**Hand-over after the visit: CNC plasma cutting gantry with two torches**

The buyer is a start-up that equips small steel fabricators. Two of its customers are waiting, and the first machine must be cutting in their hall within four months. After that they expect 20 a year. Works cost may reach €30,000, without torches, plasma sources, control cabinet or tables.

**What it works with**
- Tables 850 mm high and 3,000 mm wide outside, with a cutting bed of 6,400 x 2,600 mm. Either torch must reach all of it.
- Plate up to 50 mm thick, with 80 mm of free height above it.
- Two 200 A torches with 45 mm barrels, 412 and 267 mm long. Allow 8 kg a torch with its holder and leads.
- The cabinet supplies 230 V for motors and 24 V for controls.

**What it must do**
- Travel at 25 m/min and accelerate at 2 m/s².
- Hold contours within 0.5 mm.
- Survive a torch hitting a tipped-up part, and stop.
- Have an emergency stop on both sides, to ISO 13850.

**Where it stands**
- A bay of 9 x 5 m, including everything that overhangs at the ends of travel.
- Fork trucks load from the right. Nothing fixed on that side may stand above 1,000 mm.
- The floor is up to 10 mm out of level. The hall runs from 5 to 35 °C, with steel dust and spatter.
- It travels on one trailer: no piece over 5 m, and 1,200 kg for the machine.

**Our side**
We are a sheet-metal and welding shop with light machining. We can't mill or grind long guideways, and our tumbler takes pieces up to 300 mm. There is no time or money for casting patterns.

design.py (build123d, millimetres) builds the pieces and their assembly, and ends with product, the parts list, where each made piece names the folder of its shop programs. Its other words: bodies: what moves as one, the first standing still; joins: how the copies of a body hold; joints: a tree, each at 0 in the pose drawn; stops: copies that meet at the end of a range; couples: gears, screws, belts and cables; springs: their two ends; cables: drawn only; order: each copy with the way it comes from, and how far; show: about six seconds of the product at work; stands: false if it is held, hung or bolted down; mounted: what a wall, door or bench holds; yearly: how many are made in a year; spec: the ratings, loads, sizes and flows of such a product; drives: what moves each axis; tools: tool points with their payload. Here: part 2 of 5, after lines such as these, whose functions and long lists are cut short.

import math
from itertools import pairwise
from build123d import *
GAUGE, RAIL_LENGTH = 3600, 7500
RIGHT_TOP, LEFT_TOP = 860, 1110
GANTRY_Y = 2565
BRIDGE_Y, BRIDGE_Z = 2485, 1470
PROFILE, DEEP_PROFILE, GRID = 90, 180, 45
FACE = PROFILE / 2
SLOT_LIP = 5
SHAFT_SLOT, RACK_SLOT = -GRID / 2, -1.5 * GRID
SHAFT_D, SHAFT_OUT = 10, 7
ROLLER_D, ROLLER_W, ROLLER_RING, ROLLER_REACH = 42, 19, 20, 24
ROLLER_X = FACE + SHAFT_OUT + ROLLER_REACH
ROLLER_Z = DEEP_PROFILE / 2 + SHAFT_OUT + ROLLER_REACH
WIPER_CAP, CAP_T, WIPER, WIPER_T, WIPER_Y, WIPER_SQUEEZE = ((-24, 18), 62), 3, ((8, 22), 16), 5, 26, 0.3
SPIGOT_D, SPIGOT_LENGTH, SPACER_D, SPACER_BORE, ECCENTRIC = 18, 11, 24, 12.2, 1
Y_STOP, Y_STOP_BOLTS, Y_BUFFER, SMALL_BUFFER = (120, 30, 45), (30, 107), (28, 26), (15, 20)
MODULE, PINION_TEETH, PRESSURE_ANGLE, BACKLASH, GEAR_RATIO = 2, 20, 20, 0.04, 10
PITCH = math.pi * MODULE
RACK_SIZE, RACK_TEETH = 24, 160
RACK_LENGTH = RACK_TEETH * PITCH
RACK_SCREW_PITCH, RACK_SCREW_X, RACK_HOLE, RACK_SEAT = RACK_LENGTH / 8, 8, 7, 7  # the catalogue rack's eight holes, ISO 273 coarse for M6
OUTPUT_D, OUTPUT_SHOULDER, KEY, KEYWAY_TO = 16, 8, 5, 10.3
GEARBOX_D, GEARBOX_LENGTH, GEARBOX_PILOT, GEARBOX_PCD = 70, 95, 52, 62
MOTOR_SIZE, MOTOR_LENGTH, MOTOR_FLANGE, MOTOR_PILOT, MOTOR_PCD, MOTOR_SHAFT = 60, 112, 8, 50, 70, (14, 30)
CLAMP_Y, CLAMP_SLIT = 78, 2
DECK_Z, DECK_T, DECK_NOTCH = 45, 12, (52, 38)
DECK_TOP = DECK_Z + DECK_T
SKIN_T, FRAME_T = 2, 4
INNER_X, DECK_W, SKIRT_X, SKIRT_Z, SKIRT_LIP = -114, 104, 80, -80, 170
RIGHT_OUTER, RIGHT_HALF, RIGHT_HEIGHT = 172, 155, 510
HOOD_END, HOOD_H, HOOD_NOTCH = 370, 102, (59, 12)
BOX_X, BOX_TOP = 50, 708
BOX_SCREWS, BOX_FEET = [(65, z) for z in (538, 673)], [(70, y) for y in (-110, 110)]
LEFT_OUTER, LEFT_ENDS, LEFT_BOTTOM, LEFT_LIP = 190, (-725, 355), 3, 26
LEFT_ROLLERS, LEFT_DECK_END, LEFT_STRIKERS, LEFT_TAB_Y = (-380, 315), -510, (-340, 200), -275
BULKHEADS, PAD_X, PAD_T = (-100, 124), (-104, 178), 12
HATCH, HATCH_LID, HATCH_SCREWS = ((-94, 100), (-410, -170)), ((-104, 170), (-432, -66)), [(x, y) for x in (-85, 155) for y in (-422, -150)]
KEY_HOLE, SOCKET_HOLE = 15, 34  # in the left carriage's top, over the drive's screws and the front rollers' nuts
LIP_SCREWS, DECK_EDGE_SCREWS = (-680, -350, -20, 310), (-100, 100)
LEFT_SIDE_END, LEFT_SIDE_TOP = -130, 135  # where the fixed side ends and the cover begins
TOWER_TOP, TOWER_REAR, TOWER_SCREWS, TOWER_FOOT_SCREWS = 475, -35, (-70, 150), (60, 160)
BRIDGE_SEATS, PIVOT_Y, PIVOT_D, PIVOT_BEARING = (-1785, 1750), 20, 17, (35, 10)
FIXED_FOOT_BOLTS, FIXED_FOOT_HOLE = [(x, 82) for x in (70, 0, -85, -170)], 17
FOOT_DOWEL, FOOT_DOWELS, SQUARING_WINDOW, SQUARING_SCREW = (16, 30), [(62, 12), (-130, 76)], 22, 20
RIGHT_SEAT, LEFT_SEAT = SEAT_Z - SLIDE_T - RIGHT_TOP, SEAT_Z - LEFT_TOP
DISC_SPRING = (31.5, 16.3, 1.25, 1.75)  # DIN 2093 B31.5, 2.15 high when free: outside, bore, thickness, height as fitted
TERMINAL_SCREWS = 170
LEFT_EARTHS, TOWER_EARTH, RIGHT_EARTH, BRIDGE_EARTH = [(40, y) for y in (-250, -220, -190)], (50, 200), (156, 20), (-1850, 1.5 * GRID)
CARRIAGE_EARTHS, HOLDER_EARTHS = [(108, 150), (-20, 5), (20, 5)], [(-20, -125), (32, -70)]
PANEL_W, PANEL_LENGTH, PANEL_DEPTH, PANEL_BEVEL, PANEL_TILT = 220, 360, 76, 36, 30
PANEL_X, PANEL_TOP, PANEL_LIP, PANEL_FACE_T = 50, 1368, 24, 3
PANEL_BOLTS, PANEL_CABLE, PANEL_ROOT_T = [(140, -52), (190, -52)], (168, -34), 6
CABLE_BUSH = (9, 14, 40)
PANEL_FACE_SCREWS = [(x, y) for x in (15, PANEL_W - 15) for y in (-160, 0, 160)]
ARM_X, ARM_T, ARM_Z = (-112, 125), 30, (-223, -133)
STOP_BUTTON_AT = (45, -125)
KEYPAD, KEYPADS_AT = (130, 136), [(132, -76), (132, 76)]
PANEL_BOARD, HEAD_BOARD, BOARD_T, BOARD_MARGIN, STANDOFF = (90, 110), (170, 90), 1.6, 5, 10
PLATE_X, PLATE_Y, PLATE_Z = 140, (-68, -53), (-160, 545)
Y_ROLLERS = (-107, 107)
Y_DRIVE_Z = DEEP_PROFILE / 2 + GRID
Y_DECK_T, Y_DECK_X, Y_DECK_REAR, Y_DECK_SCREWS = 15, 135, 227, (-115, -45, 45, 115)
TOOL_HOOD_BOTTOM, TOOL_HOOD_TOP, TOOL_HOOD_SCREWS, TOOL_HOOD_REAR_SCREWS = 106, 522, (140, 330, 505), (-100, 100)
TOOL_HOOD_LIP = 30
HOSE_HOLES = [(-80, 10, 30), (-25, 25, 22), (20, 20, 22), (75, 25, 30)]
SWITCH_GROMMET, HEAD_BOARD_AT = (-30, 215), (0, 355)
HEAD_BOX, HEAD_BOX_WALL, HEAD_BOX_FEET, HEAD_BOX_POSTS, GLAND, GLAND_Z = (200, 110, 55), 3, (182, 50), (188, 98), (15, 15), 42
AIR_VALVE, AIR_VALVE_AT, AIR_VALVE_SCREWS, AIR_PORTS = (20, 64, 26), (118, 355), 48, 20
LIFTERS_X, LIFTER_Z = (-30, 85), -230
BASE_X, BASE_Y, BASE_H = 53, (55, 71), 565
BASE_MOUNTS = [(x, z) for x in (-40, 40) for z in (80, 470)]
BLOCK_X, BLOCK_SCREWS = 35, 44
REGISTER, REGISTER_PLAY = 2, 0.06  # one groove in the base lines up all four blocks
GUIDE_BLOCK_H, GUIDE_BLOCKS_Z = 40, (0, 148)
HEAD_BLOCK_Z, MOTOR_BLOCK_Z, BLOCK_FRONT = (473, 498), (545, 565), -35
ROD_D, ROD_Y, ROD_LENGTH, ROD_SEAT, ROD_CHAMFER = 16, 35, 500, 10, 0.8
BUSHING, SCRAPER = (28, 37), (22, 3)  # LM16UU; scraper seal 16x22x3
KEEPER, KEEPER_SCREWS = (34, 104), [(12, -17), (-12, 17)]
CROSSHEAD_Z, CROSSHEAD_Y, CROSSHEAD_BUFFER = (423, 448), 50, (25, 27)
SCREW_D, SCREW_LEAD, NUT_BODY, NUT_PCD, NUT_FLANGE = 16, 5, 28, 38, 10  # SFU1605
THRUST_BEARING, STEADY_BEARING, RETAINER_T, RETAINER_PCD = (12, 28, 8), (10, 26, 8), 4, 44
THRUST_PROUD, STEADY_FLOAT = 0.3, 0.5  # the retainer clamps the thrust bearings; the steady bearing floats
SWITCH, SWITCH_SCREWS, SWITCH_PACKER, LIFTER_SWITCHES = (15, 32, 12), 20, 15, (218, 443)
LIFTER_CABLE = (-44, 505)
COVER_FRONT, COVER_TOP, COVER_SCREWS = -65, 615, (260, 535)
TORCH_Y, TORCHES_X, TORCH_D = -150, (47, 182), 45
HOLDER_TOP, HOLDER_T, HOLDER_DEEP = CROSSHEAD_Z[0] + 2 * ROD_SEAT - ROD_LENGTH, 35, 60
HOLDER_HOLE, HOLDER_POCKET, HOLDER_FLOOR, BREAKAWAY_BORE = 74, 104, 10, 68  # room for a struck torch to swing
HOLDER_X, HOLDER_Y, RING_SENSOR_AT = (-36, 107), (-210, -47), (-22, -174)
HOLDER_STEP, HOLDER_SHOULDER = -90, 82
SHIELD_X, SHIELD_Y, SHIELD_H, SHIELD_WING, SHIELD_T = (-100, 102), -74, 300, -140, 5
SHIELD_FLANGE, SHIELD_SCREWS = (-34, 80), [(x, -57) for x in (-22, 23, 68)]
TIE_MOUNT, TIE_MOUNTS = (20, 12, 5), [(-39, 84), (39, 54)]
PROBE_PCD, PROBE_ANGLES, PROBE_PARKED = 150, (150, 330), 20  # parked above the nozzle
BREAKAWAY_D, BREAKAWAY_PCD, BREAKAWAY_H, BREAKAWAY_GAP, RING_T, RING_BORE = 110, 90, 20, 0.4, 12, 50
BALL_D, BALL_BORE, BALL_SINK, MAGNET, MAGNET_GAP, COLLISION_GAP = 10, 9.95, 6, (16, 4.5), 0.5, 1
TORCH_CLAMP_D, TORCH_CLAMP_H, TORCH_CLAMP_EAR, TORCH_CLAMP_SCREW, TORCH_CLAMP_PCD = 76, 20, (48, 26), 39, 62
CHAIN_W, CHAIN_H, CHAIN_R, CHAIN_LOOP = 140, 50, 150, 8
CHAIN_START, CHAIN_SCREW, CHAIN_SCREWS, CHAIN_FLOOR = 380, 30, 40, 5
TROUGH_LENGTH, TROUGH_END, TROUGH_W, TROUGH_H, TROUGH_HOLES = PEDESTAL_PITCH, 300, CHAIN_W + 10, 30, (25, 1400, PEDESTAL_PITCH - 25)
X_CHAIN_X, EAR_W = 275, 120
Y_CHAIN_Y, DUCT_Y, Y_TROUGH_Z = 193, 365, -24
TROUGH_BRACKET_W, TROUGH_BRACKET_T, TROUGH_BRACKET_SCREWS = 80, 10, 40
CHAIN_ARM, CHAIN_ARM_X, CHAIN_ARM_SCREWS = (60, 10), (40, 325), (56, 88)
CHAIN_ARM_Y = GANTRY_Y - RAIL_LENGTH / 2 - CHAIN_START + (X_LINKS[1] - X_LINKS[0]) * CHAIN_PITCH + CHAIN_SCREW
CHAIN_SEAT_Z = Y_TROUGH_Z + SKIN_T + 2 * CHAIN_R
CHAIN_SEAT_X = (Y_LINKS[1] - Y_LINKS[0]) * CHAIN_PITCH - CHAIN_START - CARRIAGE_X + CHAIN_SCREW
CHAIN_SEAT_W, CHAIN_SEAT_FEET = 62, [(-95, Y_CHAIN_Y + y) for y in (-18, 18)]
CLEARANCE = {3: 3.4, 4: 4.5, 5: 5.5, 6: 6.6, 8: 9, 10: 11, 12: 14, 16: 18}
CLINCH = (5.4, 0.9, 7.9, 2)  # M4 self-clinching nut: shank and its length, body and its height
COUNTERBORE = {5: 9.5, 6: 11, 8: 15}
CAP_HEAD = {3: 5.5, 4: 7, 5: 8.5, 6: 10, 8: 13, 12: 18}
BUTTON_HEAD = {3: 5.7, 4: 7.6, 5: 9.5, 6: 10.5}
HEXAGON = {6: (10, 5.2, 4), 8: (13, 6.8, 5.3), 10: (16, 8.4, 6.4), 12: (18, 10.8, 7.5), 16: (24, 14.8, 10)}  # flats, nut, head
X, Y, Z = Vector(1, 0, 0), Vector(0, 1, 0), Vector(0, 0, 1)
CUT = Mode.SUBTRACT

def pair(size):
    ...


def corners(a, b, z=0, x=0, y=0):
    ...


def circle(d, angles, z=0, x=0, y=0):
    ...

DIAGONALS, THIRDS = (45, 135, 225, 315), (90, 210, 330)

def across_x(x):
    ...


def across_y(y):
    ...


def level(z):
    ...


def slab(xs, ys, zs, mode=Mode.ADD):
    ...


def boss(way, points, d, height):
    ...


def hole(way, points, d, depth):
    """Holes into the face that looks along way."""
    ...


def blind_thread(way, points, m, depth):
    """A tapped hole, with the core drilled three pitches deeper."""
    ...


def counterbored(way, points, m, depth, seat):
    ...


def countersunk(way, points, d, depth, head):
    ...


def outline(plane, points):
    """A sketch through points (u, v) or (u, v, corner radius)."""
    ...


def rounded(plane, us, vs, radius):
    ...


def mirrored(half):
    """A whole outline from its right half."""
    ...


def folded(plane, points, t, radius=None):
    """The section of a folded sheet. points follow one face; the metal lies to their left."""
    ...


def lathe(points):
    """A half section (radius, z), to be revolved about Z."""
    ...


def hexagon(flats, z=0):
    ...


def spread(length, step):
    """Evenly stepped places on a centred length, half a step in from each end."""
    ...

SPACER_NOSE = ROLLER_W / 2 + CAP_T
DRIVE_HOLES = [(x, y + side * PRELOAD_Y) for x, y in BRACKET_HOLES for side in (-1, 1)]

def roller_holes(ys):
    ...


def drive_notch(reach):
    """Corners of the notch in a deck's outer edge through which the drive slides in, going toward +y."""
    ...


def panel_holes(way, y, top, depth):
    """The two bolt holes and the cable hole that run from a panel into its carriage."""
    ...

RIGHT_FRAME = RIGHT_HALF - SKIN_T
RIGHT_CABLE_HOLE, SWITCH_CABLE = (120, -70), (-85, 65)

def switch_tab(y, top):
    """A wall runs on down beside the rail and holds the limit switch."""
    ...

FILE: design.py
def make_box_hood():
    bottom, bend = RIGHT_HEIGHT + 1, 2 * SKIN_T + 1
    with BuildPart() as hood:
        extrude(folded(level(bottom), [(BOX_X, -RIGHT_HALF), (RIGHT_OUTER, -RIGHT_HALF), (RIGHT_OUTER, RIGHT_HALF), (BOX_X, RIGHT_HALF)], SKIN_T), BOX_TOP - bend - bottom, dir=Z)
        extrude(folded(Plane.XZ, [(RIGHT_OUTER, bottom), (RIGHT_OUTER, BOX_TOP), (BOX_X, BOX_TOP)], SKIN_T), RIGHT_HALF - bend, both=True)
        slab((BOX_X, RIGHT_OUTER - bend), pair(2 * RIGHT_HALF), (BOX_TOP - SKIN_T, BOX_TOP))
        for side in (-1, 1):
            slab((BOX_X, RIGHT_OUTER - bend), (side * RIGHT_FRAME, side * RIGHT_HALF), (bottom, BOX_TOP - SKIN_T - 0.5))
            hole(Y * side, [(x, side * RIGHT_HALF, z) for x, z in BOX_SCREWS], CLEARANCE[4], SKIN_T)
    return hood.part


# ================================================================ left carriage; +y is its front
LEFT_FRAME = LEFT_OUTER - SKIN_T
LEFT_INSIDE = (LEFT_ENDS[0] + FRAME_T, LEFT_ENDS[1] - FRAME_T)
LEFT_SEAT_BOLTS, LEFT_SEAT_DOWELS = ([(-GAUGE / 2 - BRIDGE_SEATS[0] - x, GANTRY_Y - BRIDGE_Y - y) for x, y in points] for points in (FIXED_FOOT_BOLTS, FOOT_DOWELS))
LIP_SCREW_Z = LEFT_SEAT - 17
LEFT_RISER, LEFT_INLET, LEFT_TERMINALS = (135, 170), (-180, 100), (-300, 190)  # cable holes and terminal strip
TOWER_FOOT = 28
TOWER_FOOT_HOLES = [(x, TOWER_REAR - TOWER_FOOT + 10) for x in TOWER_FOOT_SCREWS]


def make_left_deck():
    inner = INNER_X + FRAME_T
    with BuildPart() as deck:
        extrude(outline(level(DECK_Z), [(inner, LEFT_DECK_END), (DECK_W, LEFT_DECK_END, 4), (DECK_W, -RIGHT_FRAME, 10), (LEFT_FRAME, -RIGHT_FRAME, 4), *drive_notch(LEFT_FRAME),
                                        (LEFT_FRAME, RIGHT_FRAME, 4), (DECK_W, RIGHT_FRAME, 10), (DECK_W, LEFT_INSIDE[1]), (inner, LEFT_INSIDE[1])]), DECK_T, dir=Z)
        hole(Z, roller_holes(LEFT_ROLLERS), SPIGOT_D, DECK_T)
        hole(Z, [(x, y, DECK_TOP) for x, y in DRIVE_HOLES], CLEARANCE[6], DECK_T)
        hole(Z, [(SWITCH_CABLE[0], LEFT_TAB_Y + SWITCH_CABLE[1], DECK_TOP)], 13, DECK_T)
        hole(Z, [(x, CHAIN_ARM_Y, DECK_TOP) for x in CHAIN_ARM_SCREWS], 8, DECK_T)
        blind_thread(X, [(LEFT_FRAME, y, DECK_Z + DECK_T / 2) for y in DECK_EDGE_SCREWS], 4, 8)
        hole(Z, [(x, y, DECK_TOP) for x, y in LEFT_EARTHS], 6, DECK_T)
    return deck.part


def make_left_shell():
    """Inner wall, top and outer lip of the long carriage."""
    with BuildPart() as shell:
        extrude(folded(across_y(LEFT_INSIDE[0]), [(LEFT_FRAME, LEFT_SEAT - LEFT_LIP), (LEFT_FRAME, LEFT_SEAT), (INNER_X, LEFT_SEAT), (INNER_X, LEFT_BOTTOM)], FRAME_T),
                LEFT_INSIDE[1] - LEFT_INSIDE[0], dir=Y)
        switch_tab(LEFT_TAB_Y, LEFT_BOTTOM)
        hole(Z, [(x, y, LEFT_SEAT) for x, y in LEFT_SEAT_BOLTS], CLEARANCE[12], FRAME_T)
        hole(Z, [(x, y, LEFT_SEAT) for x, y in LEFT_SEAT_DOWELS], CLEARANCE[16], FRAME_T)
        hole(Z, [(x, y, LEFT_SEAT) for x, y in DRIVE_HOLES], KEY_HOLE, FRAME_T)
        hole(Z, [(x, LEFT_ROLLERS[1], LEFT_SEAT) for x in pair(2 * ROLLER_X)], SOCKET_HOLE, FRAME_T)
        extrude(rounded(level(LEFT_SEAT), *HATCH, 12), FRAME_T, dir=-Z, mode=CUT)
        hole(Z, [(x, y, LEFT_SEAT) for x, y in HATCH_SCREWS], 4, FRAME_T)
        hole(Z, [(*TOWER_EARTH, LEFT_SEAT)], 6, FRAME_T)
        hole(Z, [(*LEFT_RISER, LEFT_SEAT)], 50, FRAME_T)
        hole(Z, [(x, y, LEFT_SEAT) for x, y in TOWER_FOOT_HOLES], 4, FRAME_T)
        hole(X, [(LEFT_FRAME, y, LIP_SCREW_Z) for y in LIP_SCREWS], 4, FRAME_T)
        hole(-X, [(INNER_X, LEFT_TERMINALS[0] + y, LEFT_TERMINALS[1]) for y in pair(TERMINAL_SCREWS)], 4, FRAME_T)
    return shell.part


def make_hatch_lid():
    """Opens the rear rollers' nuts, the earth screws and the terminals"""
    with BuildPart() as lid:
        extrude(rounded(level(0), *HATCH_LID, 6), SKIN_T, dir=Z)
        hole(Z, [(x, y, SKIN_T) for x, y in HATCH_SCREWS], CLEARANCE[4], SKIN_T)
    return lid.part


def left_wall():
    """An end wall's outline; it leaves 7 over the cover strip, too little for a hand."""
    clear = HOOD_NOTCH[1]
    return outline(Plane.XZ, [(INNER_X, LEFT_BOTTOM), (-HOOD_NOTCH[0], LEFT_BOTTOM), (-HOOD_NOTCH[0], clear, 2), (HOOD_NOTCH[0], clear, 2), (HOOD_NOTCH[0], LEFT_BOTTOM), (SKIRT_X, LEFT_BOTTOM, 4),
                              (SKIRT_X, SKIRT_Z, 4), (LEFT_FRAME, SKIRT_Z), (LEFT_FRAME, LEFT_SEAT, 2 * FRAME_T), (INNER_X, LEFT_SEAT, 2 * FRAME_T)])


def make_left_front_wall():
    with BuildPart() as wall:
        extrude(left_wall(), FRAME_T, dir=-Y)
        panel_holes(Y, 0, PANEL_TOP - LEFT_TOP, FRAME_T)
        hole(Y, [(x, 0, LIP_SCREW_Z) for x in TOWER_SCREWS], 4, FRAME_T)
    return wall.part


def make_left_rear_wall():
    with BuildPart() as wall:
        extrude(left_wall(), FRAME_T, dir=Y)
    return wall.part


def make_bulkhead():
    inner, outer, top = INNER_X + FRAME_T, LEFT_FRAME - FRAME_T - 1, LEFT_SEAT - FRAME_T
    with BuildPart() as wall:
        extrude(outline(Plane.XZ, [(inner + 10, DECK_TOP), (outer, DECK_TOP), (outer, top - 10), (outer - 10, top), (inner + 10, top), (inner, top - 10), (inner, DECK_TOP + 10)]), FRAME_T / 2, both=True)
        extrude(rounded(Plane.XZ, (-70, 150), (105, 210), 25), FRAME_T, both=True, mode=CUT)
    return wall.part


def make_bridge_pad():
    """Lies under the shell's top and takes the bridge's bolts and dowels"""
    with BuildPart() as pad:
        slab(PAD_X, (BULKHEADS[0] + FRAME_T / 2, BULKHEADS[1] - FRAME_T / 2), (-PAD_T, 0))
        hole(Z, [(x, y, 0) for x, y in LEFT_SEAT_BOLTS], 12, PAD_T)
        hole(Z, [(x, y, 0) for x, y in LEFT_SEAT_DOWELS], FOOT_DOWEL[0], PAD_T)
        hole(Z, [(x, y, 0) for x, y in DRIVE_HOLES], KEY_HOLE, PAD_T)
        hole(Z, [(x, y, 0) for x, y in TOWER_FOOT_HOLES], CLEARANCE[6], PAD_T)  # room for the tips of the tower's screws
    return pad.part


def side_sheet(ys, top):
    """A length of the long carriage's outer side, with a lip turned in at the bottom."""
    extrude(folded(across_y(ys[0]), [(SKIRT_LIP, SKIRT_Z), (LEFT_OUTER, SKIRT_Z), (LEFT_OUTER, top)], SKIN_T), ys[1] - ys[0], dir=Y)


def make_left_side():
    """Stays on the carriage, with the cables and the chain's arm that pass through it"""
    with BuildPart() as side:
        side_sheet((LEFT_INSIDE[0] + 2, LEFT_SIDE_END), LEFT_SIDE_TOP)
        slab((LEFT_FRAME, LEFT_OUTER), (LEFT_ENDS[0], LEFT_SIDE_END), (SKIRT_Z + 2 * SKIN_T + 1, LEFT_SIDE_TOP))
        slab((LEFT_FRAME, LEFT_OUTER), [CHAIN_ARM_Y + y for y in pair(CHAIN_ARM[0] + 4)], (DECK_Z - CHAIN_ARM[1] - 2, DECK_Z + 2), CUT)
        hole(X, [(LEFT_OUTER, *LEFT_INLET)], 50, SKIN_T)
    return side.part


def make_left_cover():
    """Opens the drive and the terminals; no cable passes through it"""
    top, start = LEFT_SEAT - 2 * FRAME_T, LEFT_SIDE_END + 1
    with BuildPart() as cover:
        side_sheet((start, LEFT_INSIDE[1] - 2), top)
        slab((LEFT_FRAME, LEFT_OUTER), (start, LEFT_ENDS[1]), (SKIRT_Z + 2 * SKIN_T + 1, top))
        slab((LEFT_FRAME, LEFT_OUTER), LEFT_ENDS, (LEFT_SIDE_TOP + 1, top))
        hole(X, [(LEFT_OUTER, y, LIP_SCREW_Z) for y in LIP_SCREWS] + [(LEFT_OUTER, y, DECK_Z + DECK_T / 2) for y in DECK_EDGE_SCREWS], CLEARANCE[4], SKIN_T)
    return cover.part


def make_tower_shell():
    """Covers the bridge's left end, which enters through the cut-out in its inner side."""
    bridge = GANTRY_Y - BRIDGE_Y
    with BuildPart() as shell:
        extrude(folded(across_y(TOWER_REAR + SKIN_T), [(LEFT_FRAME, LEFT_SEAT), (LEFT_FRAME, TOWER_TOP), (INNER_X, TOWER_TOP), (INNER_X, LEFT_SEAT)], SKIN_T), LEFT_ENDS[1] - TOWER_REAR - SKIN_T, dir=Y)
        top, stop = BRIDGE_Z + ROLLER_Z - LEFT_TOP - 17, BRIDGE_Z - LEFT_TOP + 4
        extrude(outline(across_x(INNER_X), [(bridge - FACE - 3, LEFT_SEAT), (bridge + FACE + Y_STOP[1] + 3, LEFT_SEAT), (bridge + FACE + Y_STOP[1] + 3, stop, 2), (bridge + FACE + 3, stop, 2),
                                            (bridge + FACE + 3, top, 2), (bridge - FACE - 3, top, 2)]), SKIN_T, dir=X, mode=CUT)
    return shell.part


def tower_wall(bottom):
    return outline(Plane.XZ, [(INNER_X, bottom), (LEFT_FRAME, bottom), (LEFT_FRAME, TOWER_TOP, 2 * SKIN_T), (INNER_X, TOWER_TOP, 2 * SKIN_T)])


def make_tower_front():
    with BuildPart() as wall:
        extrude(tower_wall(LIP_SCREW_Z - 10), SKIN_T, dir=Y)
        hole(-Y, [(x, 0, LIP_SCREW_Z) for x in TOWER_SCREWS], CLEARANCE[4], SKIN_T)
    return wall.part


def make_tower_rear():
    with BuildPart() as wall:
        extrude(tower_wall(LEFT_SEAT + 2 * SKIN_T), SKIN_T, dir=Y)
        extrude(folded(across_x(INNER_X), [(-TOWER_FOOT, LEFT_SEAT), (SKIN_T, LEFT_SEAT), (SKIN_T, LEFT_SEAT + 20)], SKIN_T), LEFT_FRAME - INNER_X, dir=X)
        hole(-Z, [(x, 10 - TOWER_FOOT, LEFT_SEAT) for x in TOWER_FOOT_SCREWS], CLEARANCE[4], SKIN_T)
    return wall.part


# ================================================================ operator panels
PANEL_INSIDE = PANEL_LENGTH / 2 - FRAME_T
PANEL_OUT = ARM_T + PANEL_ROOT_T + PANEL_INSIDE
PANEL_BOARD_X = KEYPADS_AT[0][0]


def board_holes(size, z=0, x=0, y=0):
    return corners(size[0] - 2 * BOARD_MARGIN, size[1] - 2 * BOARD_MARGIN, z, x, y)


def make_panel_arm():
    """The bar between a panel and its carriage."""
    with BuildPart() as arm:
        slab(ARM_X, pair(ARM_T), ARM_Z)
        panel_holes(Y, ARM_T / 2, 0, ARM_T)
    return arm.part


def make_panel_shell():
    z = -PANEL_FACE_T
    with BuildPart() as shell:
        extrude(folded(Plane.XZ, [(PANEL_LIP, z), (0, z), (PANEL_BEVEL, -PANEL_DEPTH), (PANEL_W, -PANEL_DEPTH), (PANEL_W, z), (PANEL_W - PANEL_LIP, z)], SKIN_T), PANEL_INSIDE, both=True)
        hole(Z, [(x, y, z) for x, y in PANEL_FACE_SCREWS], CLINCH[0], SKIN_T)
    return shell.part


def panel_wall():
    return outline(Plane.XZ, [(-1.5, 0, 1), (PANEL_BEVEL, -PANEL_DEPTH, 2 * SKIN_T), (PANEL_W, -PANEL_DEPTH, 2 * SKIN_T), (PANEL_W, 0, 1)])


def make_panel_end():
    with BuildPart() as wall:
        extrude(panel_wall(), FRAME_T / 2, both=True)
    return wall.part


def make_panel_root():
    with BuildPart() as wall:
        extrude(panel_wall(), PANEL_ROOT_T / 2, both=True)
        hole(Y, [(x, PANEL_ROOT_T / 2, z) for x, z in PANEL_BOLTS], CLEARANCE[8], PANEL_ROOT_T)
        hole(Y, [(PANEL_CABLE[0], PANEL_ROOT_T / 2, PANEL_CABLE[1])], CABLE_BUSH[1], PANEL_ROOT_T)
    return wall.part


def make_panel_face():
    with BuildPart() as face:
        extrude(rounded(level(0), (1, PANEL_W - 1), pair(2 * PANEL_INSIDE - 1), 2), PANEL_FACE_T, dir=-Z)
        hole(Z, [(x, y, 0) for x, y in PANEL_FACE_SCREWS], CLEARANCE[4], PANEL_FACE_T)
        hole(Z, [(*STOP_BUTTON_AT, 0)], 22.5, PANEL_FACE_T)  # IEC 60947 22 mm cut-out
        hole(Z, board_holes(PANEL_BOARD, 0, PANEL_BOARD_X), 4.2, PANEL_FACE_T)
        with BuildSketch():
            with Locations(*KEYPADS_AT):
                SlotOverall(30, 5)  # for the keypads' tails
        extrude(amount=-PANEL_FACE_T, mode=CUT)
    return face.part


def board(size):
    with BuildPart() as part:
        extrude(rounded(level(0), pair(size[0]), pair(size[1]), 2), BOARD_T, dir=Z)
        hole(Z, board_holes(size, BOARD_T), 3.2, BOARD_T)
    return part.part


def make_panel_board():
    return board(PANEL_BOARD)


def make_head_board():
    return board(HEAD_BOARD)


# ================================================================ troughs
def trough_channel(length):
    y = TROUGH_W / 2
    extrude(folded(Plane.YZ, [(-y, TROUGH_H), (-y, 0), (y, 0), (y, TROUGH_H)], SKIN_T), length, dir=X)
    hole(-Z, [(x, v, 0) for x in TROUGH_HOLES if x < length for v in pair(CHAIN_SCREWS)], CLEARANCE[5], SKIN_T)


def make_trough():
    """Runs along +x from its start; a chain's fixed end is bolted in it."""
    with BuildPart() as trough:
        trough_channel(TROUGH_LENGTH)
        hole(-Z, [(CHAIN_START - CHAIN_SCREW, v, 0) for v in pair(CHAIN_SCREWS)], CLEARANCE[6], SKIN_T)
    return trough.part


def make_trough_end():
    """Carries the X chain beyond the last pedestal."""
    with BuildPart() as trough:
        trough_channel(TROUGH_END)
    return trough.part


def make_trough_bracket():
    t = TROUGH_BRACKET_T
    with BuildPart() as bracket:
        extrude(folded(Plane.YZ, [(DUCT_Y + TROUGH_W / 2, Y_TROUGH_Z), (FACE, Y_TROUGH_Z), (FACE, 2 - DEEP_PROFILE / 2)], t, 16), TROUGH_BRACKET_W / 2, both=True)
        hole(-Y, [(x, FACE, RACK_SLOT) for x in pair(TROUGH_BRACKET_SCREWS)], CLEARANCE[8], t)
        hole(Z, [(0, y + v, Y_TROUGH_Z) for y in (Y_CHAIN_Y, DUCT_Y) for v in pair(CHAIN_SCREWS)], 5, t)
    return bracket.part


def make_chain_arm():
    """Tows the X chain."""
    with BuildPart() as arm:
        slab(CHAIN_ARM_X, pair(CHAIN_ARM[0]), (-CHAIN_ARM[1], 0))
        hole(Z, [(x, 0, 0) for x in CHAIN_ARM_SCREWS], CLEARANCE[8], CHAIN_ARM[1])
        hole(Z, [(X_CHAIN_X + x, 0, 0) for x in pair(CHAIN_SCREWS)], CLEARANCE[6], CHAIN_ARM[1])
    return arm.part


Y_DECK_Z = (Y_DRIVE_Z + DECK_Z, Y_DRIVE_Z + DECK_Z + Y_DECK_T)


def make_chain_seat():
    """Reaches out from the tool carriage's deck and tows the Y chain."""
    knee, rise = CHAIN_SEAT_X + 22, CHAIN_SEAT_Z - FRAME_T - Y_DECK_Z[1]
    under = [(CHAIN_SEAT_X - 15, Y_DECK_Z[1] + rise), (knee, Y_DECK_Z[1] + rise), (knee + rise, Y_DECK_Z[1]), (CHAIN_SEAT_FEET[0][0] + 20, Y_DECK_Z[1])]
    with BuildPart() as seat:
        extrude(folded(across_y(Y_CHAIN_Y), under, FRAME_T), CHAIN_SEAT_W / 2, both=True)
        hole(Z, [(CHAIN_SEAT_X, Y_CHAIN_Y + y, CHAIN_SEAT_Z) for y in pair(CHAIN_SCREWS)], CLEARANCE[6], FRAME_T)
        hole(-Z, [(x, y, Y_DECK_Z[1]) for x, y in CHAIN_SEAT_FEET], CLEARANCE[6], FRAME_T)
    return seat.part


# ================================================================ tool carriage
PLATE_T, PLATE_MIDDLE = PLATE_Y[1] - PLATE_Y[0], sum(PLATE_Y) / 2
Y_DECK_MIDDLE = sum(Y_DECK_Z) / 2
PLUG_Z = MOTOR_LENGTH + 8
LIFTER_PLUG_Z = LIFTER_Z + MOTOR_BLOCK_Z[1] + PLUG_Z
TOOL_HOOD_REAR = Y_DECK_REAR + SKIN_T
HOOD_BACK_SCREWS = (Y_DECK_MIDDLE, TOOL_HOOD_TOP - TOOL_HOOD_LIP + 10)


def on_plate(points):
    """Where points (x, z) of both lifters fall on the rear of the carriage plate."""
    return [(lifter + x, PLATE_Y[1], LIFTER_Z + z) for lifter in LIFTERS_X for x, z in points]


def make_carriage_plate():
    front, rear = PLATE_Y
    with BuildPart() as plate:
        extrude(outline(across_y(front), mirrored([(PLATE_X, PLATE_Z[0], 10), (PLATE_X, PLATE_Z[1])])), PLATE_T, dir=Y)
        hole(Y, [(x, rear, z) for x in Y_ROLLERS for z in pair(2 * ROLLER_Z)], SPIGOT_D, PLATE_T)
        hole(Y, on_plate(BASE_MOUNTS), CLEARANCE[6], PLATE_T)
        hole(Y, on_plate([LIFTER_CABLE]), 13, PLATE_T)
        hole(Y, [(x, rear, LIFTER_PLUG_Z) for x in LIFTERS_X], 24, PLATE_T)
        hole(Y, [(x, rear, z) for x, z, _ in corners(*HEAD_BOX_FEET, 0, *HEAD_BOARD_AT)], 4, PLATE_T)
        hole(Y, [(AIR_VALVE_AT[0], rear, AIR_VALVE_AT[1] + z) for z in pair(AIR_VALVE_SCREWS)], 3, PLATE_T)
        countersunk(-Y, [(x, front, Y_DECK_MIDDLE) for x in Y_DECK_SCREWS], CLEARANCE[8], PLATE_T, 2.24 * 8)
        for side in (-1, 1):
            blind_thread(X * side, [(side * PLATE_X, PLATE_MIDDLE, z) for z in TOOL_HOOD_SCREWS], 5, 10)
            blind_thread(X * side, [(side * PLATE_X, PLATE_MIDDLE, RACK_SLOT + z) for z in pair(SWITCH_SCREWS)], 3, 9)
    return plate.part


def make_carriage_deck():
    """Carries the Y drive over the bridge"""
    front, (depth, half) = PLATE_Y[1], DECK_NOTCH
    with BuildPart() as deck:
        extrude(outline(level(Y_DECK_Z[0]), mirrored([(Y_DECK_X, front), (Y_DECK_X, Y_DECK_REAR, 4), (half, Y_DECK_REAR, 4), (half, depth, 4)])), Y_DECK_T, dir=Z)
        hole(Z, [(y, x, Y_DECK_Z[1]) for x, y in DRIVE_HOLES], CLEARANCE[6], Y_DECK_T)
        hole(Z, [(x, y, Y_DECK_Z[1]) for x, y in (*CHAIN_SEAT_FEET, *CARRIAGE_EARTHS)], 6, Y_DECK_T)
        blind_thread(-Y, [(x, front, Y_DECK_MIDDLE) for x in Y_DECK_SCREWS], 8, 23)
        blind_thread(Y, hood_back_holes(Y_DECK_REAR, HOOD_BACK_SCREWS[:1]), 4, 8)
    return deck.part


def make_tool_hood():
    """The top of the tall box, through which the hoses leave; its lip takes the back."""
    with BuildPart() as hood:
        extrude(folded(Plane.YZ, [(Y_DECK_REAR, TOOL_HOOD_TOP - TOOL_HOOD_LIP), (Y_DECK_REAR, TOOL_HOOD_TOP), (PLATE_Y[1] + 0.5, TOOL_HOOD_TOP)], SKIN_T), PLATE_X, both=True)
        for x, y, d in HOSE_HOLES:
            hole(Z, [(x, y, TOOL_HOOD_TOP)], d + 6, SKIN_T)
        hole(Y, hood_back_holes(Y_DECK_REAR, HOOD_BACK_SCREWS[1:]), CLINCH[0], SKIN_T)
    return hood.part


def hood_back_holes(y, heights):
    return [(x, y, z) for x in TOOL_HOOD_REAR_SCREWS for z in heights]


def make_hood_back():
    """Opens the Y drive and the head board; no cable passes through it"""
    with BuildPart() as back:
        extrude(rounded(across_y(Y_DECK_REAR), pair(2 * PLATE_X - 2), (TOOL_HOOD_BOTTOM, TOOL_HOOD_TOP - 2 * SKIN_T), 3), SKIN_T, dir=Y)
        hole(Y, hood_back_holes(TOOL_HOOD_REAR, HOOD_BACK_SCREWS), CLEARANCE[4], SKIN_T)
    return back.part


def hood_side(chain_gap):
    with BuildPart() as side:
        extrude(outline(Plane.YZ, [(PLATE_Y[0], TOOL_HOOD_BOTTOM), (TOOL_HOOD_REAR, TOOL_HOOD_BOTTOM), (TOOL_HOOD_REAR, TOOL_HOOD_TOP, 2 * SKIN_T), (PLATE_Y[0], TOOL_HOOD_TOP)]), SKIN_T / 2, both=True)
        hole(X, [(SKIN_T / 2, PLATE_MIDDLE, z) for z in TOOL_HOOD_SCREWS], CLEARANCE[5], SKIN_T)
        hole(X, [(SKIN_T / 2, *SWITCH_GROMMET)], 10, SKIN_T)
        if chain_gap:
            slab(pair(SKIN_T), (Y_CHAIN_Y - CHAIN_W / 2, TOOL_HOOD_REAR), (TOOL_HOOD_BOTTOM, CHAIN_SEAT_Z + CHAIN_H), CUT)
    return side.part


def make_right_hood_side():
    return hood_side(False)


def make_left_hood_side():
    return hood_side(True)


# ================================================================ lifters
BASE_T, BASE_MIDDLE = BASE_Y[1] - BASE_Y[0], sum(BASE_Y) / 2
BLOCK_LEVELS = [*(z + GUIDE_BLOCK_H / 2 for z in GUIDE_BLOCKS_Z), sum(HEAD_BLOCK_Z) / 2, sum(MOTOR_BLOCK_Z) / 2]
GUIDE_TOP = GUIDE_BLOCKS_Z[1] + GUIDE_BLOCK_H
SWITCH_X = -BLOCK_X - 2 - SWITCH[0] / 2
SHROUD_SCREW_Y = -18


def rod_holes(z):
    return [(0, y, z) for y in pair(2 * ROD_Y)]

def make_lifter_base():
    front, rear = BASE_Y
    with BuildPart() as base:
        slab(pair(2 * BASE_X), BASE_Y, (0, BASE_H))
        slab(pair(2 * BLOCK_X + REGISTER_PLAY), (front, front + REGISTER), (0, BASE_H), CUT)
        counterbored(Y, [(x, rear, z) for x in pair(BLOCK_SCREWS) for z in BLOCK_LEVELS], 6, BASE_T, 7)
        hole(Y, [(x, rear, z) for x, z in BASE_MOUNTS], 6, BASE_T)
        hole(Y, [(Y_ROLLERS[1] - LIFTERS_X[1], rear, z - LIFTER_Z) for z in pair(2 * ROLLER_Z)], 34, BASE_T)  # a key reaches the rollers' bolts past the rods
        hole(Y, [(LIFTER_CABLE[0], rear, LIFTER_CABLE[1])], 13, BASE_T)
        hole(Y, [(SWITCH_X, rear, z + dz) for z in LIFTER_SWITCHES for dz in pair(SWITCH_SCREWS)], 3, BASE_T)
        for side in (-1, 1):
            blind_thread(X * side, [(side * BASE_X, BASE_MIDDLE, z) for z in COVER_SCREWS], 4, 8)
    return base.part


def lifter_block(front, height):
    """A block that stands in the base's groove and is screwed from behind."""
    rear = BASE_Y[0] + REGISTER
    extrude(outline(level(0), mirrored([(BLOCK_X, front, 3), (BLOCK_X, rear)])), height, dir=Z)
    blind_thread(Y, [(x, rear, height / 2) for x in pair(BLOCK_SCREWS)], 6, 15)


def make_guide_block():
    """Holds two LM16UU bushings; the upper copy also takes the screw's 6000 bearing, the lower one the rods' scrapers"""
    with BuildPart() as block:
        lifter_block(-BASE_Y[0], GUIDE_BLOCK_H)
        hole(Z, rod_holes(GUIDE_BLOCK_H), BUSHING[0], BUSHING[1] + 0.1)
        hole(Z, rod_holes(GUIDE_BLOCK_H), SCRAPER[0], GUIDE_BLOCK_H)
        hole(Z, [(0, 0, GUIDE_BLOCK_H)], STEADY_BEARING[1], STEADY_BEARING[2] + 2 * STEADY_FLOAT)
        hole(Z, [(0, 0, GUIDE_BLOCK_H)], 20, GUIDE_BLOCK_H)
        blind_thread(Z, [(x, y, GUIDE_BLOCK_H) for x, y in KEEPER_SCREWS], 4, 9)
        for side in (-1, 1):
            blind_thread(X * side, [(side * BLOCK_X, SHROUD_SCREW_Y, GUIDE_BLOCK_H / 2)], 4, 8)
    return block.part


def make_bushing_keeper():
    """Shuts the bushings and the bearing into a guide block"""
    with BuildPart() as plate:
        extrude(rounded(level(0), pair(KEEPER[0]), pair(KEEPER[1]), 6), SKIN_T, dir=Z)
        hole(Z, [(0, 0, SKIN_T), *rod_holes(SKIN_T)], 23, SKIN_T)
        hole(Z, [(x, y, SKIN_T) for x, y in KEEPER_SCREWS], CLEARANCE[4], SKIN_T)
    return plate.part


def make_thrust_block():
    """Holds the pair of 7001 bearings from which the screw hangs"""
    height = HEAD_BLOCK_Z[1] - HEAD_BLOCK_Z[0]
    with BuildPart() as block:
        lifter_block(BLOCK_FRONT, height)
        hole(Z, [(0, 0, height)], THRUST_BEARING[1], 2 * THRUST_BEARING[2] - THRUST_PROUD)
        hole(Z, [(0, 0, height)], 24, height)
        blind_thread(Z, circle(RETAINER_PCD, DIAGONALS, height), 4, 10)
    return block.part


def make_bearing_retainer():
    with BuildPart() as plate:
        extrude(rounded(level(0), pair(46), pair(46), 7), RETAINER_T, dir=Z)
        hole(Z, [(0, 0, RETAINER_T)], 24, RETAINER_T)
        hole(Z, circle(RETAINER_PCD, DIAGONALS, RETAINER_T), CLEARANCE[4], RETAINER_T)
    return plate.part


def make_motor_block():
    height = MOTOR_BLOCK_Z[1] - MOTOR_BLOCK_Z[0]
    with BuildPart() as block:
        lifter_block(BLOCK_FRONT, height)
        hole(Z, [(0, 0, height)], MOTOR_PILOT, height)  # pilot of a 60 mm servo flange
        hole(Z, circle(MOTOR_PCD, DIAGONALS, height), 5, height)
    return block.part


def make_crosshead():
    """Joins the ball nut to the two rods"""
    height = CROSSHEAD_Z[1] - CROSSHEAD_Z[0]
    with BuildPart() as block:
        extrude(rounded(level(0), pair(2 * BLOCK_X), pair(2 * CROSSHEAD_Y), 6), height, dir=Z)
        hole(Z, [(0, 0, height)], NUT_BODY, height)
        blind_thread(Z, circle(NUT_PCD, DIAGONALS, height), 5, 12)
        hole(Z, [(*CROSSHEAD_BUFFER, height)], 4, height)
        hole(Z, rod_holes(height), CLEARANCE[8], height)
        hole(-Z, rod_holes(0), ROD_D, ROD_SEAT)
    return block.part


def make_switch_packer():
    """Brings a Z switch's whole face opposite the crosshead's flat side, 2 away"""
    with BuildPart() as block:
        slab(pair(SWITCH[0]), pair(SWITCH[1]), (0, SWITCH_PACKER))
        hole(-Z, [(0, y, 0) for y in pair(SWITCH_SCREWS)], CLEARANCE[3], SWITCH_PACKER)
    return block.part


def make_lifter_rod():
    with BuildPart() as rod:
        boss(Z, [(0, 0, 0)], ROD_D, ROD_LENGTH)
        chamfer(rod.edges().filter_by(GeomType.CIRCLE), ROD_CHAMFER)
        blind_thread(-Z, [(0, 0, 0)], 8, 18)
        blind_thread(Z, [(0, 0, ROD_LENGTH)], 8, 18)
    return rod.part


def make_lifter_cover():
    """Front, top and right side; the motor stands through the top."""
    x, bend = BASE_X + SKIN_T, 2 * SKIN_T + 1
    with BuildPart() as cover:
        extrude(folded(level(GUIDE_TOP), [(-BASE_X, COVER_FRONT), (x, COVER_FRONT), (x, BASE_Y[1])], SKIN_T), COVER_TOP - bend - GUIDE_TOP, dir=Z)
        extrude(folded(across_x(-BASE_X), [(BASE_Y[1], COVER_TOP), (COVER_FRONT, COVER_TOP), (COVER_FRONT, GUIDE_TOP)], SKIN_T), BASE_X + x - bend, dir=X)
        slab((0, x), (COVER_FRONT + bend, BASE_Y[1]), (COVER_TOP - SKIN_T, COVER_TOP))
        slab(pair(MOTOR_SIZE + 4), (-MOTOR_SIZE / 2 - 2, BASE_Y[1]), (COVER_TOP - SKIN_T, COVER_TOP), CUT)
        slab((BASE_X, x), (COVER_FRONT + bend, BASE_Y[1]), (GUIDE_TOP, COVER_TOP - SKIN_T - 0.5))
        hole(X, [(x, BASE_MIDDLE, z) for z in COVER_SCREWS], CLEARANCE[4], SKIN_T)
    return cover.part


def make_lifter_cover_side():
    with BuildPart() as side:
        extrude(outline(across_x(-BASE_X), [(COVER_FRONT, GUIDE_TOP), (BASE_Y[1], GUIDE_TOP), (BASE_Y[1], COVER_TOP), (COVER_FRONT, COVER_TOP, 2 * SKIN_T)]), SKIN_T, dir=-X)
        hole(X, [(-BASE_X, BASE_MIDDLE, z) for z in COVER_SCREWS], CLEARANCE[4], SKIN_T)
    return side.part


ELBOW_AT = (22, GUIDE_TOP - 55)


def make_guide_shroud():
    """Keeps spatter off the rods between the guide blocks."""
    x, front = BLOCK_X + SKIN_T, -BASE_Y[0] - SKIN_T
    with BuildPart() as shroud:
        extrude(folded(level(0), [(-BLOCK_X, front), (x, front), (x, BASE_Y[0])], SKIN_T), GUIDE_TOP, dir=Z)
        hole(X, [(x, SHROUD_SCREW_Y, z) for z in BLOCK_LEVELS[:2]], CLEARANCE[4], SKIN_T)
        hole(-Y, [(ELBOW_AT[0], front, ELBOW_AT[1])], 12.5, SKIN_T)
    return shroud.part


def make_shroud_side():
    with BuildPart() as side:
        slab((-BLOCK_X - SKIN_T, -BLOCK_X), (-BASE_Y[0] - SKIN_T, BASE_Y[0]), (0, GUIDE_TOP))
        hole(X, [(-BLOCK_X, SHROUD_SCREW_Y, z) for z in BLOCK_LEVELS[:2]], CLEARANCE[4], SKIN_T)
    return side.part


# ================================================================ torch holders; z = 0 is their top
# Six pot magnets, 40 N each across their gap, and the torch's weight hold the ring on its three balls up to 6 N m: twice the lead's pull
# and the torch's inertia. The magnets lie below the base's face, so a struck ring tips over its own rim, and lets go at 10 N m, 50 N at the
# first nozzle. 8 mm at the nozzle lift it off one of the two switches; the nozzle can swing 34 or more, and from 500 mm/s the axes halt in 20.
MAGNET_ANGLES, BALL_ANGLES, COLLISION_ANGLES = range(0, 360, 60), (30, 150, 270), (330, 90)
CLAMP_ANGLES = (130, 230)


def holder_holes(number, depth):
    centre = (TORCHES_X[number], TORCH_Y)
    hole(Z, rod_holes(0), ROD_D, ROD_SEAT)
    counterbored(-Z, rod_holes(-HOLDER_T), 8, HOLDER_T, 10)
    hole(-Z, [(*centre, -depth)], HOLDER_POCKET, depth - HOLDER_FLOOR)
    hole(Z, [(*centre, 0)], HOLDER_HOLE, HOLDER_FLOOR)
    hole(Z, circle(BREAKAWAY_PCD, COLLISION_ANGLES, 0, *centre), 10, HOLDER_FLOOR)
    hole(Z, circle(BREAKAWAY_PCD, BALL_ANGLES, 0, *centre), CLEARANCE[5], HOLDER_FLOOR)
    blind_thread(Z, [(*HOLDER_EARTHS[number], 0)], 6, 13)


def make_first_holder():
    """A deep block round the torch, with an arm back to the rods."""
    (left, right), (front, back), arm = HOLDER_X, HOLDER_Y, 28
    with BuildPart() as holder:
        extrude(outline(level(0), [(left, front, 28), (right, front, 40), (right, HOLDER_STEP - 10, 12), (HOLDER_SHOULDER, SHIELD_Y, 12), (HOLDER_SHOULDER, back, 6),
                                   (arm, back, 12), (arm, CROSSHEAD_Y, 10), (left, CROSSHEAD_Y, 10)]), HOLDER_DEEP, dir=-Z)
        slab(HOLDER_X, (HOLDER_STEP, CROSSHEAD_Y), (-HOLDER_DEEP, -HOLDER_T), CUT)
        holder_holes(0, HOLDER_DEEP)
        blind_thread(Z, [(x, y, 0) for x, y in SHIELD_SCREWS], 6, 13)
        hole(Z, [(*RING_SENSOR_AT, 0)], 12.2, HOLDER_DEEP)
        hole(-X, [(left, RING_SENSOR_AT[1], -HOLDER_DEEP / 2)], 6, RING_SENSOR_AT[0] - left)
    return holder.part


def make_second_holder():
    """A plate that reaches from the rods out to the second torch."""
    x = TORCHES_X[1]
    with BuildPart() as holder:
        extrude(outline(level(0), [(-20, CROSSHEAD_Y, 12), (-20, -55, 20), (x - 50, HOLDER_Y[0], 40), (x + 82, HOLDER_Y[0], 18), (x + 50, TORCH_Y + 50, 45), (20, CROSSHEAD_Y, 12)]), HOLDER_T, dir=-Z)
        holder_holes(1, HOLDER_T)
        blind_thread(-Z, circle(PROBE_PCD, PROBE_ANGLES, -HOLDER_T, x, TORCH_Y), 8, 14)
    return holder.part


def make_spatter_shield():
    """Stands behind the first torch, with a wing on the left, clear of the manifold as the torch tips."""
    (left, right), t, rear = SHIELD_X, SHIELD_T, SHIELD_Y + SHIELD_T
    with BuildPart() as shield:
        extrude(folded(level(2 * t + 2), [(right, rear), (left, rear), (left, SHIELD_WING)], t), SHIELD_H - 2 * t - 2, dir=Z)
        extrude(folded(across_x(SHIELD_FLANGE[0]), [(SHIELD_Y, 20), (SHIELD_Y, 0), (HOLDER_Y[1], 0)], t), SHIELD_FLANGE[1] - SHIELD_FLANGE[0], dir=X)
        hole(-Z, [(x, y, 0) for x, y in SHIELD_SCREWS], CLEARANCE[6], t)
        hole(Y, [(TORCHES_X[0] + x, rear, z) for x, z in TIE_MOUNTS], 5, t)
    return shield.part


BALL_Z = BREAKAWAY_H + BREAKAWAY_GAP + BALL_SINK - BALL_D / 2
BALL_SEAT_D = 2 * (BREAKAWAY_H - BALL_Z) + BALL_D * math.sqrt(2)
MAGNET_BED = 0.2  # the magnets are glued in while they cling to the seated ring through a shim as thick as their gap
MAGNET_Z = BREAKAWAY_H + BREAKAWAY_GAP - MAGNET[1] - MAGNET_GAP
COLLISION_Z, COLLISION_SWITCH = BREAKAWAY_H + BREAKAWAY_GAP - COLLISION_GAP, (8, 30)


def ring_section(bore, height):
    r = BREAKAWAY_D / 2
    return [(bore / 2, 0), (r - 1, 0), (r, 1), (r, height - 1), (r - 1, height), (bore / 2, height)]


def make_breakaway_base():
    """Six magnets and three cone seats, with a screw's thread under each seat"""
    with BuildPart() as base:
        revolve(lathe(ring_section(BREAKAWAY_BORE, BREAKAWAY_H)), Axis.Z)
        hole(Z, circle(BREAKAWAY_PCD, MAGNET_ANGLES, BREAKAWAY_H), MAGNET[0] + 0.1, BREAKAWAY_H - MAGNET_Z + MAGNET_BED)
        countersunk(Z, circle(BREAKAWAY_PCD, BALL_ANGLES, BREAKAWAY_H), 5, BREAKAWAY_H, BALL_SEAT_D)
        hole(Z, circle(BREAKAWAY_PCD, COLLISION_ANGLES, BREAKAWAY_H), 8, BREAKAWAY_H)
    return base.part


def make_breakaway_ring():
    with BuildPart() as ring:
        revolve(lathe(ring_section(RING_BORE, RING_T)), Axis.Z)
        hole(-Z, circle(BREAKAWAY_PCD, BALL_ANGLES), BALL_BORE, BALL_SINK)
        hole(Z, circle(TORCH_CLAMP_PCD, CLAMP_ANGLES, RING_T), 5, RING_T)
    return ring.part


def make_torch_clamp():
    """An insulating split collar for a 45 mm torch barrel."""
    reach, width = TORCH_CLAMP_EAR
    with BuildPart() as clamp:
        with BuildSketch() as plan:
            Circle(TORCH_CLAMP_D / 2)
            with Locations((reach / 2, 0)):
                Rectangle(reach, width)
            fillet([v for v in plan.vertices() if abs(v.Y) > 1 and v.X < reach - 1], 4.5)
        extrude(amount=TORCH_CLAMP_H)
        hole(-Z, [(0, 0, 0)], TORCH_D, TORCH_CLAMP_H)
        hole(-Z, circle(TORCH_CLAMP_PCD, CLAMP_ANGLES), CLEARANCE[5], TORCH_CLAMP_H)
        slab((0, reach), pair(CLAMP_SLIT), (0, TORCH_CLAMP_H), CUT)
        for side in (-1, 1):
            hole(Y * side, [(TORCH_CLAMP_SCREW, side * 20, TORCH_CLAMP_H / 2)], 13, 20 - width / 2)
            hole(Y * side, [(TORCH_CLAMP_SCREW, side * 20, TORCH_CLAMP_H / 2)], CLEARANCE[6], 20)
    return clamp.part


# ================================================================ bought parts, to their catalogue sizes
def shank(m, length, top=0):
    return [(0, -length), (m / 2 - 0.1 * min(m, 6), -length), (m / 2, 0.1 * min(m, 6) - length), (m / 2, top)]


def socket(m, top, depth):
    extrude(hexagon(m, top), -depth, mode=CUT)


def make_cap_screw(m, length):
    r = CAP_HEAD[m] / 2
    with BuildPart() as screw:
        revolve(lathe([*shank(m, length), (r, 0), (r, 0.9 * m), (0.9 * r, m), (0, m)]), Axis.Z)
        socket(0.8 * m, m, 0.55 * m)
    return screw.part


def make_button_screw(m, length):
    r, h = BUTTON_HEAD[m] / 2, 0.55 * m
    with BuildPart() as screw:
        revolve(lathe([*shank(m, length), (r, 0), (r, 0.15 * h), (0.9 * r, 0.45 * h), (0.42 * r, h), (0, h)]), Axis.Z)
        socket(0.6 * m, h, 0.6 * h)
    return screw.part


def make_countersunk_screw(m, length):
    with BuildPart() as screw:
        revolve(lathe([*shank(m, length, -0.62 * m), (1.12 * m, 0), (0, 0)]), Axis.Z)
        socket(0.65 * m, 0, 0.44 * m)
    return screw.part


def make_set_screw(m, length):
    with BuildPart() as screw:
        revolve(lathe([*shank(m, length), (0, 0)]), Axis.Z)
        socket(m / 2, 0, m / 2)
    return screw.part


def make_stud(m, length):
    with BuildPart() as stud:
        revolve(lathe([*shank(m, length), (0, 0)]), Axis.Z)
    return stud.part


def hexagon_body(flats, height):
    extrude(hexagon(flats), height)
    r, edge = flats / 2, 0.06 * flats
    revolve(lathe([(0, 0), (r, 0), (1.16 * r, edge), (1.16 * r, height - edge), (r, height), (0, height)]), Axis.Z, mode=Mode.INTERSECT)


def make_hex_bolt(m, length):
    with BuildPart() as bolt:
        hexagon_body(HEXAGON[m][0], HEXAGON[m][2])
        revolve(lathe([*shank(m, length), (0, 0)]), Axis.Z)
    return bolt.part


def make_nut(m, height=None, insert=False):
    flats, height = HEXAGON[m][0], height or HEXAGON[m][1]
    with BuildPart() as nut:
        hexagon_body(flats, height)
        if insert:
            revolve(lathe([(0, height), (0.47 * flats, height), (0.4 * flats, height + 0.3 * m), (0, height + 0.3 * m)]), Axis.Z)
        hole(-Z, [(0, 0, 0)], m, 2 * height)
    return nut.part


def make_ring(bore, outside, height):
    """Washers, bushes and plain collars."""
    with BuildPart() as ring:
        boss(Z, [(0, 0, 0)], outside, height)
        hole(-Z, [(0, 0, 0)], bore, height)
    return ring.part


def make_disc(d, height):
    with BuildPart() as disc:
        boss(Z, [(0, 0, 0)], d, height)
    return disc.part


def make_ball():
    with BuildPart() as ball:
        Sphere(BALL_D / 2)
    return ball.part


def make_bearing(bore, outside, width):
    """A sealed ball bearing in one piece, its seals set back between the rings."""
    a, b = bore / 2 + 0.16 * (outside - bore), outside / 2 - 0.12 * (outside - bore)
    with BuildPart() as bearing:
        revolve(lathe([(bore / 2, 0), (a, 0), (a, 0.4), (b, 0.4), (b, 0), (outside / 2, 0), (outside / 2, width), (b, width), (b, width - 0.4), (a, width - 0.4), (a, width), (bore / 2, width)]), Axis.Z)
    return bearing.part


def make_bearing_ring(size, outer):
    """One ring of a ball bearing that turns; the outer one includes the balls and seals."""
    bore, outside, width = size
    split = bore + 0.32 * (outside - bore)
    with BuildPart() as ring:
        if outer:
            b = outside / 2 - 0.12 * (outside - bore)
            revolve(lathe([(split / 2 + 0.03, 0.3), (b, 0.3), (b, 0), (outside / 2, 0), (outside / 2, width), (b, width), (b, width - 0.3), (split / 2 + 0.03, width - 0.3)]), Axis.Z)
        else:
            revolve(lathe([(bore / 2, 0), (split / 2, 0), (split / 2, width), (bore / 2, width)]), Axis.Z)
    return ring.part


def make_slot_nut(m):
    """For a 10 mm slot along x; z = 0 is the profile's face."""
    with BuildPart() as nut:
        extrude(outline(Plane.YZ, mirrored([(9.5, -10), (9.5, -SLOT_LIP), (4.8, -SLOT_LIP), (4.8, -1)])), 10, both=True)
        hole(Z, [(0, 0, 0)], m, 10)
    return nut.part


def make_disc_spring():
    outside, bore, t, height = DISC_SPRING
    with BuildPart() as disc:
        revolve(lathe([(outside / 2, 0), (outside / 2, t), (bore / 2 + 1.5, height), (bore / 2, height), (bore / 2, height - t), (outside / 2 - 1.5, 0)]), Axis.Z)
    return disc.part


def make_buffer(size, m):
    with BuildPart() as buffer:
        boss(Z, [(0, 0, 0)], *size)
        fillet(buffer.edges().sort_by(Axis.Z)[-1], 2)
        boss(-Z, [(0, 0, 0)], m, 10)
    return buffer.part


def make_damper(size):
    """A barrel of elastomer on an M6 screw."""
    r, length = size[0] / 2, size[1]
    with BuildPart() as damper:
        revolve(lathe([(0, 0), (0.85 * r, 0), (r, 0.3 * length, r), (r, 0.6 * length, r), (0.7 * r, length, 2), (0, length)]), Axis.Z)
        boss(-Z, [(0, 0, 0)], 6, 10)
    return damper.part


def make_dowel(d, length):
    with BuildPart() as dowel:
        boss(Z, [(0, 0, 0)], d, length)
        chamfer(dowel.edges().filter_by(GeomType.CIRCLE), d / 10)
    return dowel.part


def make_cable_bush():
    bore, outside, length = CABLE_BUSH[0], CABLE_BUSH[1] - 0.1, CABLE_BUSH[2]
    with BuildPart() as bush:
        revolve(lathe([(bore / 2, -length), (outside / 2, -length), (outside / 2, 0), (outside / 2 + 2.5, 0), (outside / 2 + 2.5, 2), (bore / 2, 2)]), Axis.Z)
    return bush.part


def make_grommet(bore, seat, t=SKIN_T):
    """For a sheet whose face is at z = 0."""
    barb, lip = seat / 2 + min(seat / 12, 2), seat / 2 + 3
    with BuildPart() as grommet:
        revolve(lathe([(bore / 2, -t - 3), (seat / 2, -t - 3), (barb, -t), (seat / 2, -t), (seat / 2, 0), (lip, 0), (lip, 3, 1), (bore / 2, 3)]), Axis.Z)
    return grommet.part


def make_rack(lengths):
    """Its back at x = 0.6 and its teeth toward +x."""
    slope, line, end = math.tan(math.radians(PRESSURE_ANGLE)), RACK_SIZE - MODULE, lengths * RACK_LENGTH / 2
    tooth = [(line - 1.25 * MODULE, -PITCH / 4 - 1.25 * MODULE * slope), (RACK_SIZE, -PITCH / 4 + MODULE * slope)]
    tooth += [(x, -y) for x, y in reversed(tooth)]
    teeth = [(x, y + middle) for middle in spread(2 * end, PITCH) for x, y in tooth]
    with BuildPart() as rack:
        extrude(outline(level(0), [(0.6, -end), (tooth[0][0], -end), *teeth, (tooth[0][0], end), (0.6, end)]), RACK_SIZE, dir=Z)
        screws = [(RACK_SCREW_X, y, RACK_SIZE) for y in spread(2 * end, RACK_SCREW_PITCH)]
        hole(Z, screws, RACK_HOLE, RACK_SIZE)
        hole(Z, screws, COUNTERBORE[6], RACK_SEAT)
    return rack.part


def make_roller_inner():
    with BuildPart() as ring:
        boss(Z, [(0, 0, -ROLLER_W / 2)], ROLLER_RING, ROLLER_W)
        boss(Z, [(0, 0, -6)], ROLLER_RING + 6, 12)
        hole(Z, [(0, 0, ROLLER_W / 2)], 12, ROLLER_W)
    return ring.part


def make_roller_outer():
    r, z = ROLLER_RING / 2 + 0.03, ROLLER_W / 2 - 0.3
    with BuildPart() as ring:
        with BuildSketch(Plane.XZ):
            Polygon((r, -z), (ROLLER_D / 2 - 0.6, -z), (ROLLER_D / 2, 0.6 - z), (ROLLER_D / 2, z - 0.6), (ROLLER_D / 2 - 0.6, z), (r, z), (r, 6.03), (r + 3, 6.03), (r + 3, -6.03), (r, -6.03), align=None)
            with Locations((ROLLER_REACH, 0)):
                Circle(SHAFT_D / 2 + 0.01, mode=CUT)
        revolve(axis=Axis.Z)
    return ring.part


def make_wiper_cap():
    """Covers a roller, and grips a felt before it and one behind it; the shaft lies toward +x."""
    (xs, width), half = WIPER_CAP, ROLLER_W / 2
    with BuildPart() as cap:
        extrude(outline(level(-half), [(xs[1], -width / 2, 1), (xs[1], width / 2, 1), (xs[0], width / 2, 24), (xs[0], -width / 2, 24)]), ROLLER_W + CAP_T, dir=Z)
        hole(-Z, [(0, 0, -half)], ROLLER_D + 2, ROLLER_W + 1)
        boss(Z, [(0, 0, half)], ROLLER_RING - 1, CAP_T)
        hole(Z, [(0, 0, SPACER_NOSE)], SPACER_BORE, CAP_T)
        for y in pair(2 * WIPER_Y):
            slab(WIPER[0], [y + v for v in pair(WIPER_T - 0.1)], pair(WIPER[1] - 0.1), CUT)
    return cap.part


def make_gearbox_housing():
    """Output face at z = 0; the servo's adapter on top."""
    with BuildPart() as housing:
        boss(Z, [(0, 0, -5)], GEARBOX_PILOT, 5)
        boss(Z, [(0, 0, 0)], GEARBOX_D, 62)
        extrude(rounded(level(62), pair(GEARBOX_D), pair(GEARBOX_D), 8), GEARBOX_LENGTH - 62, dir=Z)
        revolve(lathe([(0, -5), (12.55, -5), (12.55, 7.95), (27.05, 7.95), (27.05, 44.05), (5, 44.05), (5, 61.95), (18.05, 61.95), (18.05, 88.05), (10, 88.05),
                       (10, GEARBOX_LENGTH - 3.5), (MOTOR_PILOT / 2, GEARBOX_LENGTH - 3.5), (MOTOR_PILOT / 2, GEARBOX_LENGTH), (0, GEARBOX_LENGTH)]), Axis.Z, mode=CUT)
        hole(-Z, circle(GEARBOX_PCD, DIAGONALS), 5, 10)
        hole(Z, circle(MOTOR_PCD, DIAGONALS, GEARBOX_LENGTH), 5, 13)
    return housing.part


def make_gearbox_output():
    """Keyed shaft and planet carrier with its three planets."""
    with BuildPart() as output:
        revolve(lathe([(0, -36), (OUTPUT_D / 2 - 0.6, -36), (OUTPUT_D / 2, -35.4), (OUTPUT_D / 2, -OUTPUT_SHOULDER), (12.5, -OUTPUT_SHOULDER), (12.5, 8), (27, 8), (27, 22), (0, 22)]), Axis.Z)
        boss(Z, circle(30, THIRDS, 22), 23.6, 18)
        boss(Z, [(0, 0, 40)], 54, 4)
        hole(Z, [(0, 0, 44)], 6.2, 4)
        slab((OUTPUT_D / 2 - 3, OUTPUT_D / 2), pair(KEY), (-33, -11), CUT)
        hole(-Z, [(0, 0, -36)], 5, 15)
    return output.part


def make_gearbox_input():
    """Sun and the hub that clamps the motor's shaft."""
    with BuildPart() as sun:
        boss(Z, [(0, 0, 23)], 6, 39)
        boss(Z, [(0, 0, 62)], 36, 26)
        hole(Z, [(0, 0, 88)], MOTOR_SHAFT[0], 24)
    return sun.part


def make_key():
    with BuildPart() as key:
        slab((OUTPUT_D / 2 - 3, OUTPUT_D / 2 - 3 + KEY), pair(KEY), (-33, -11))
    return key.part
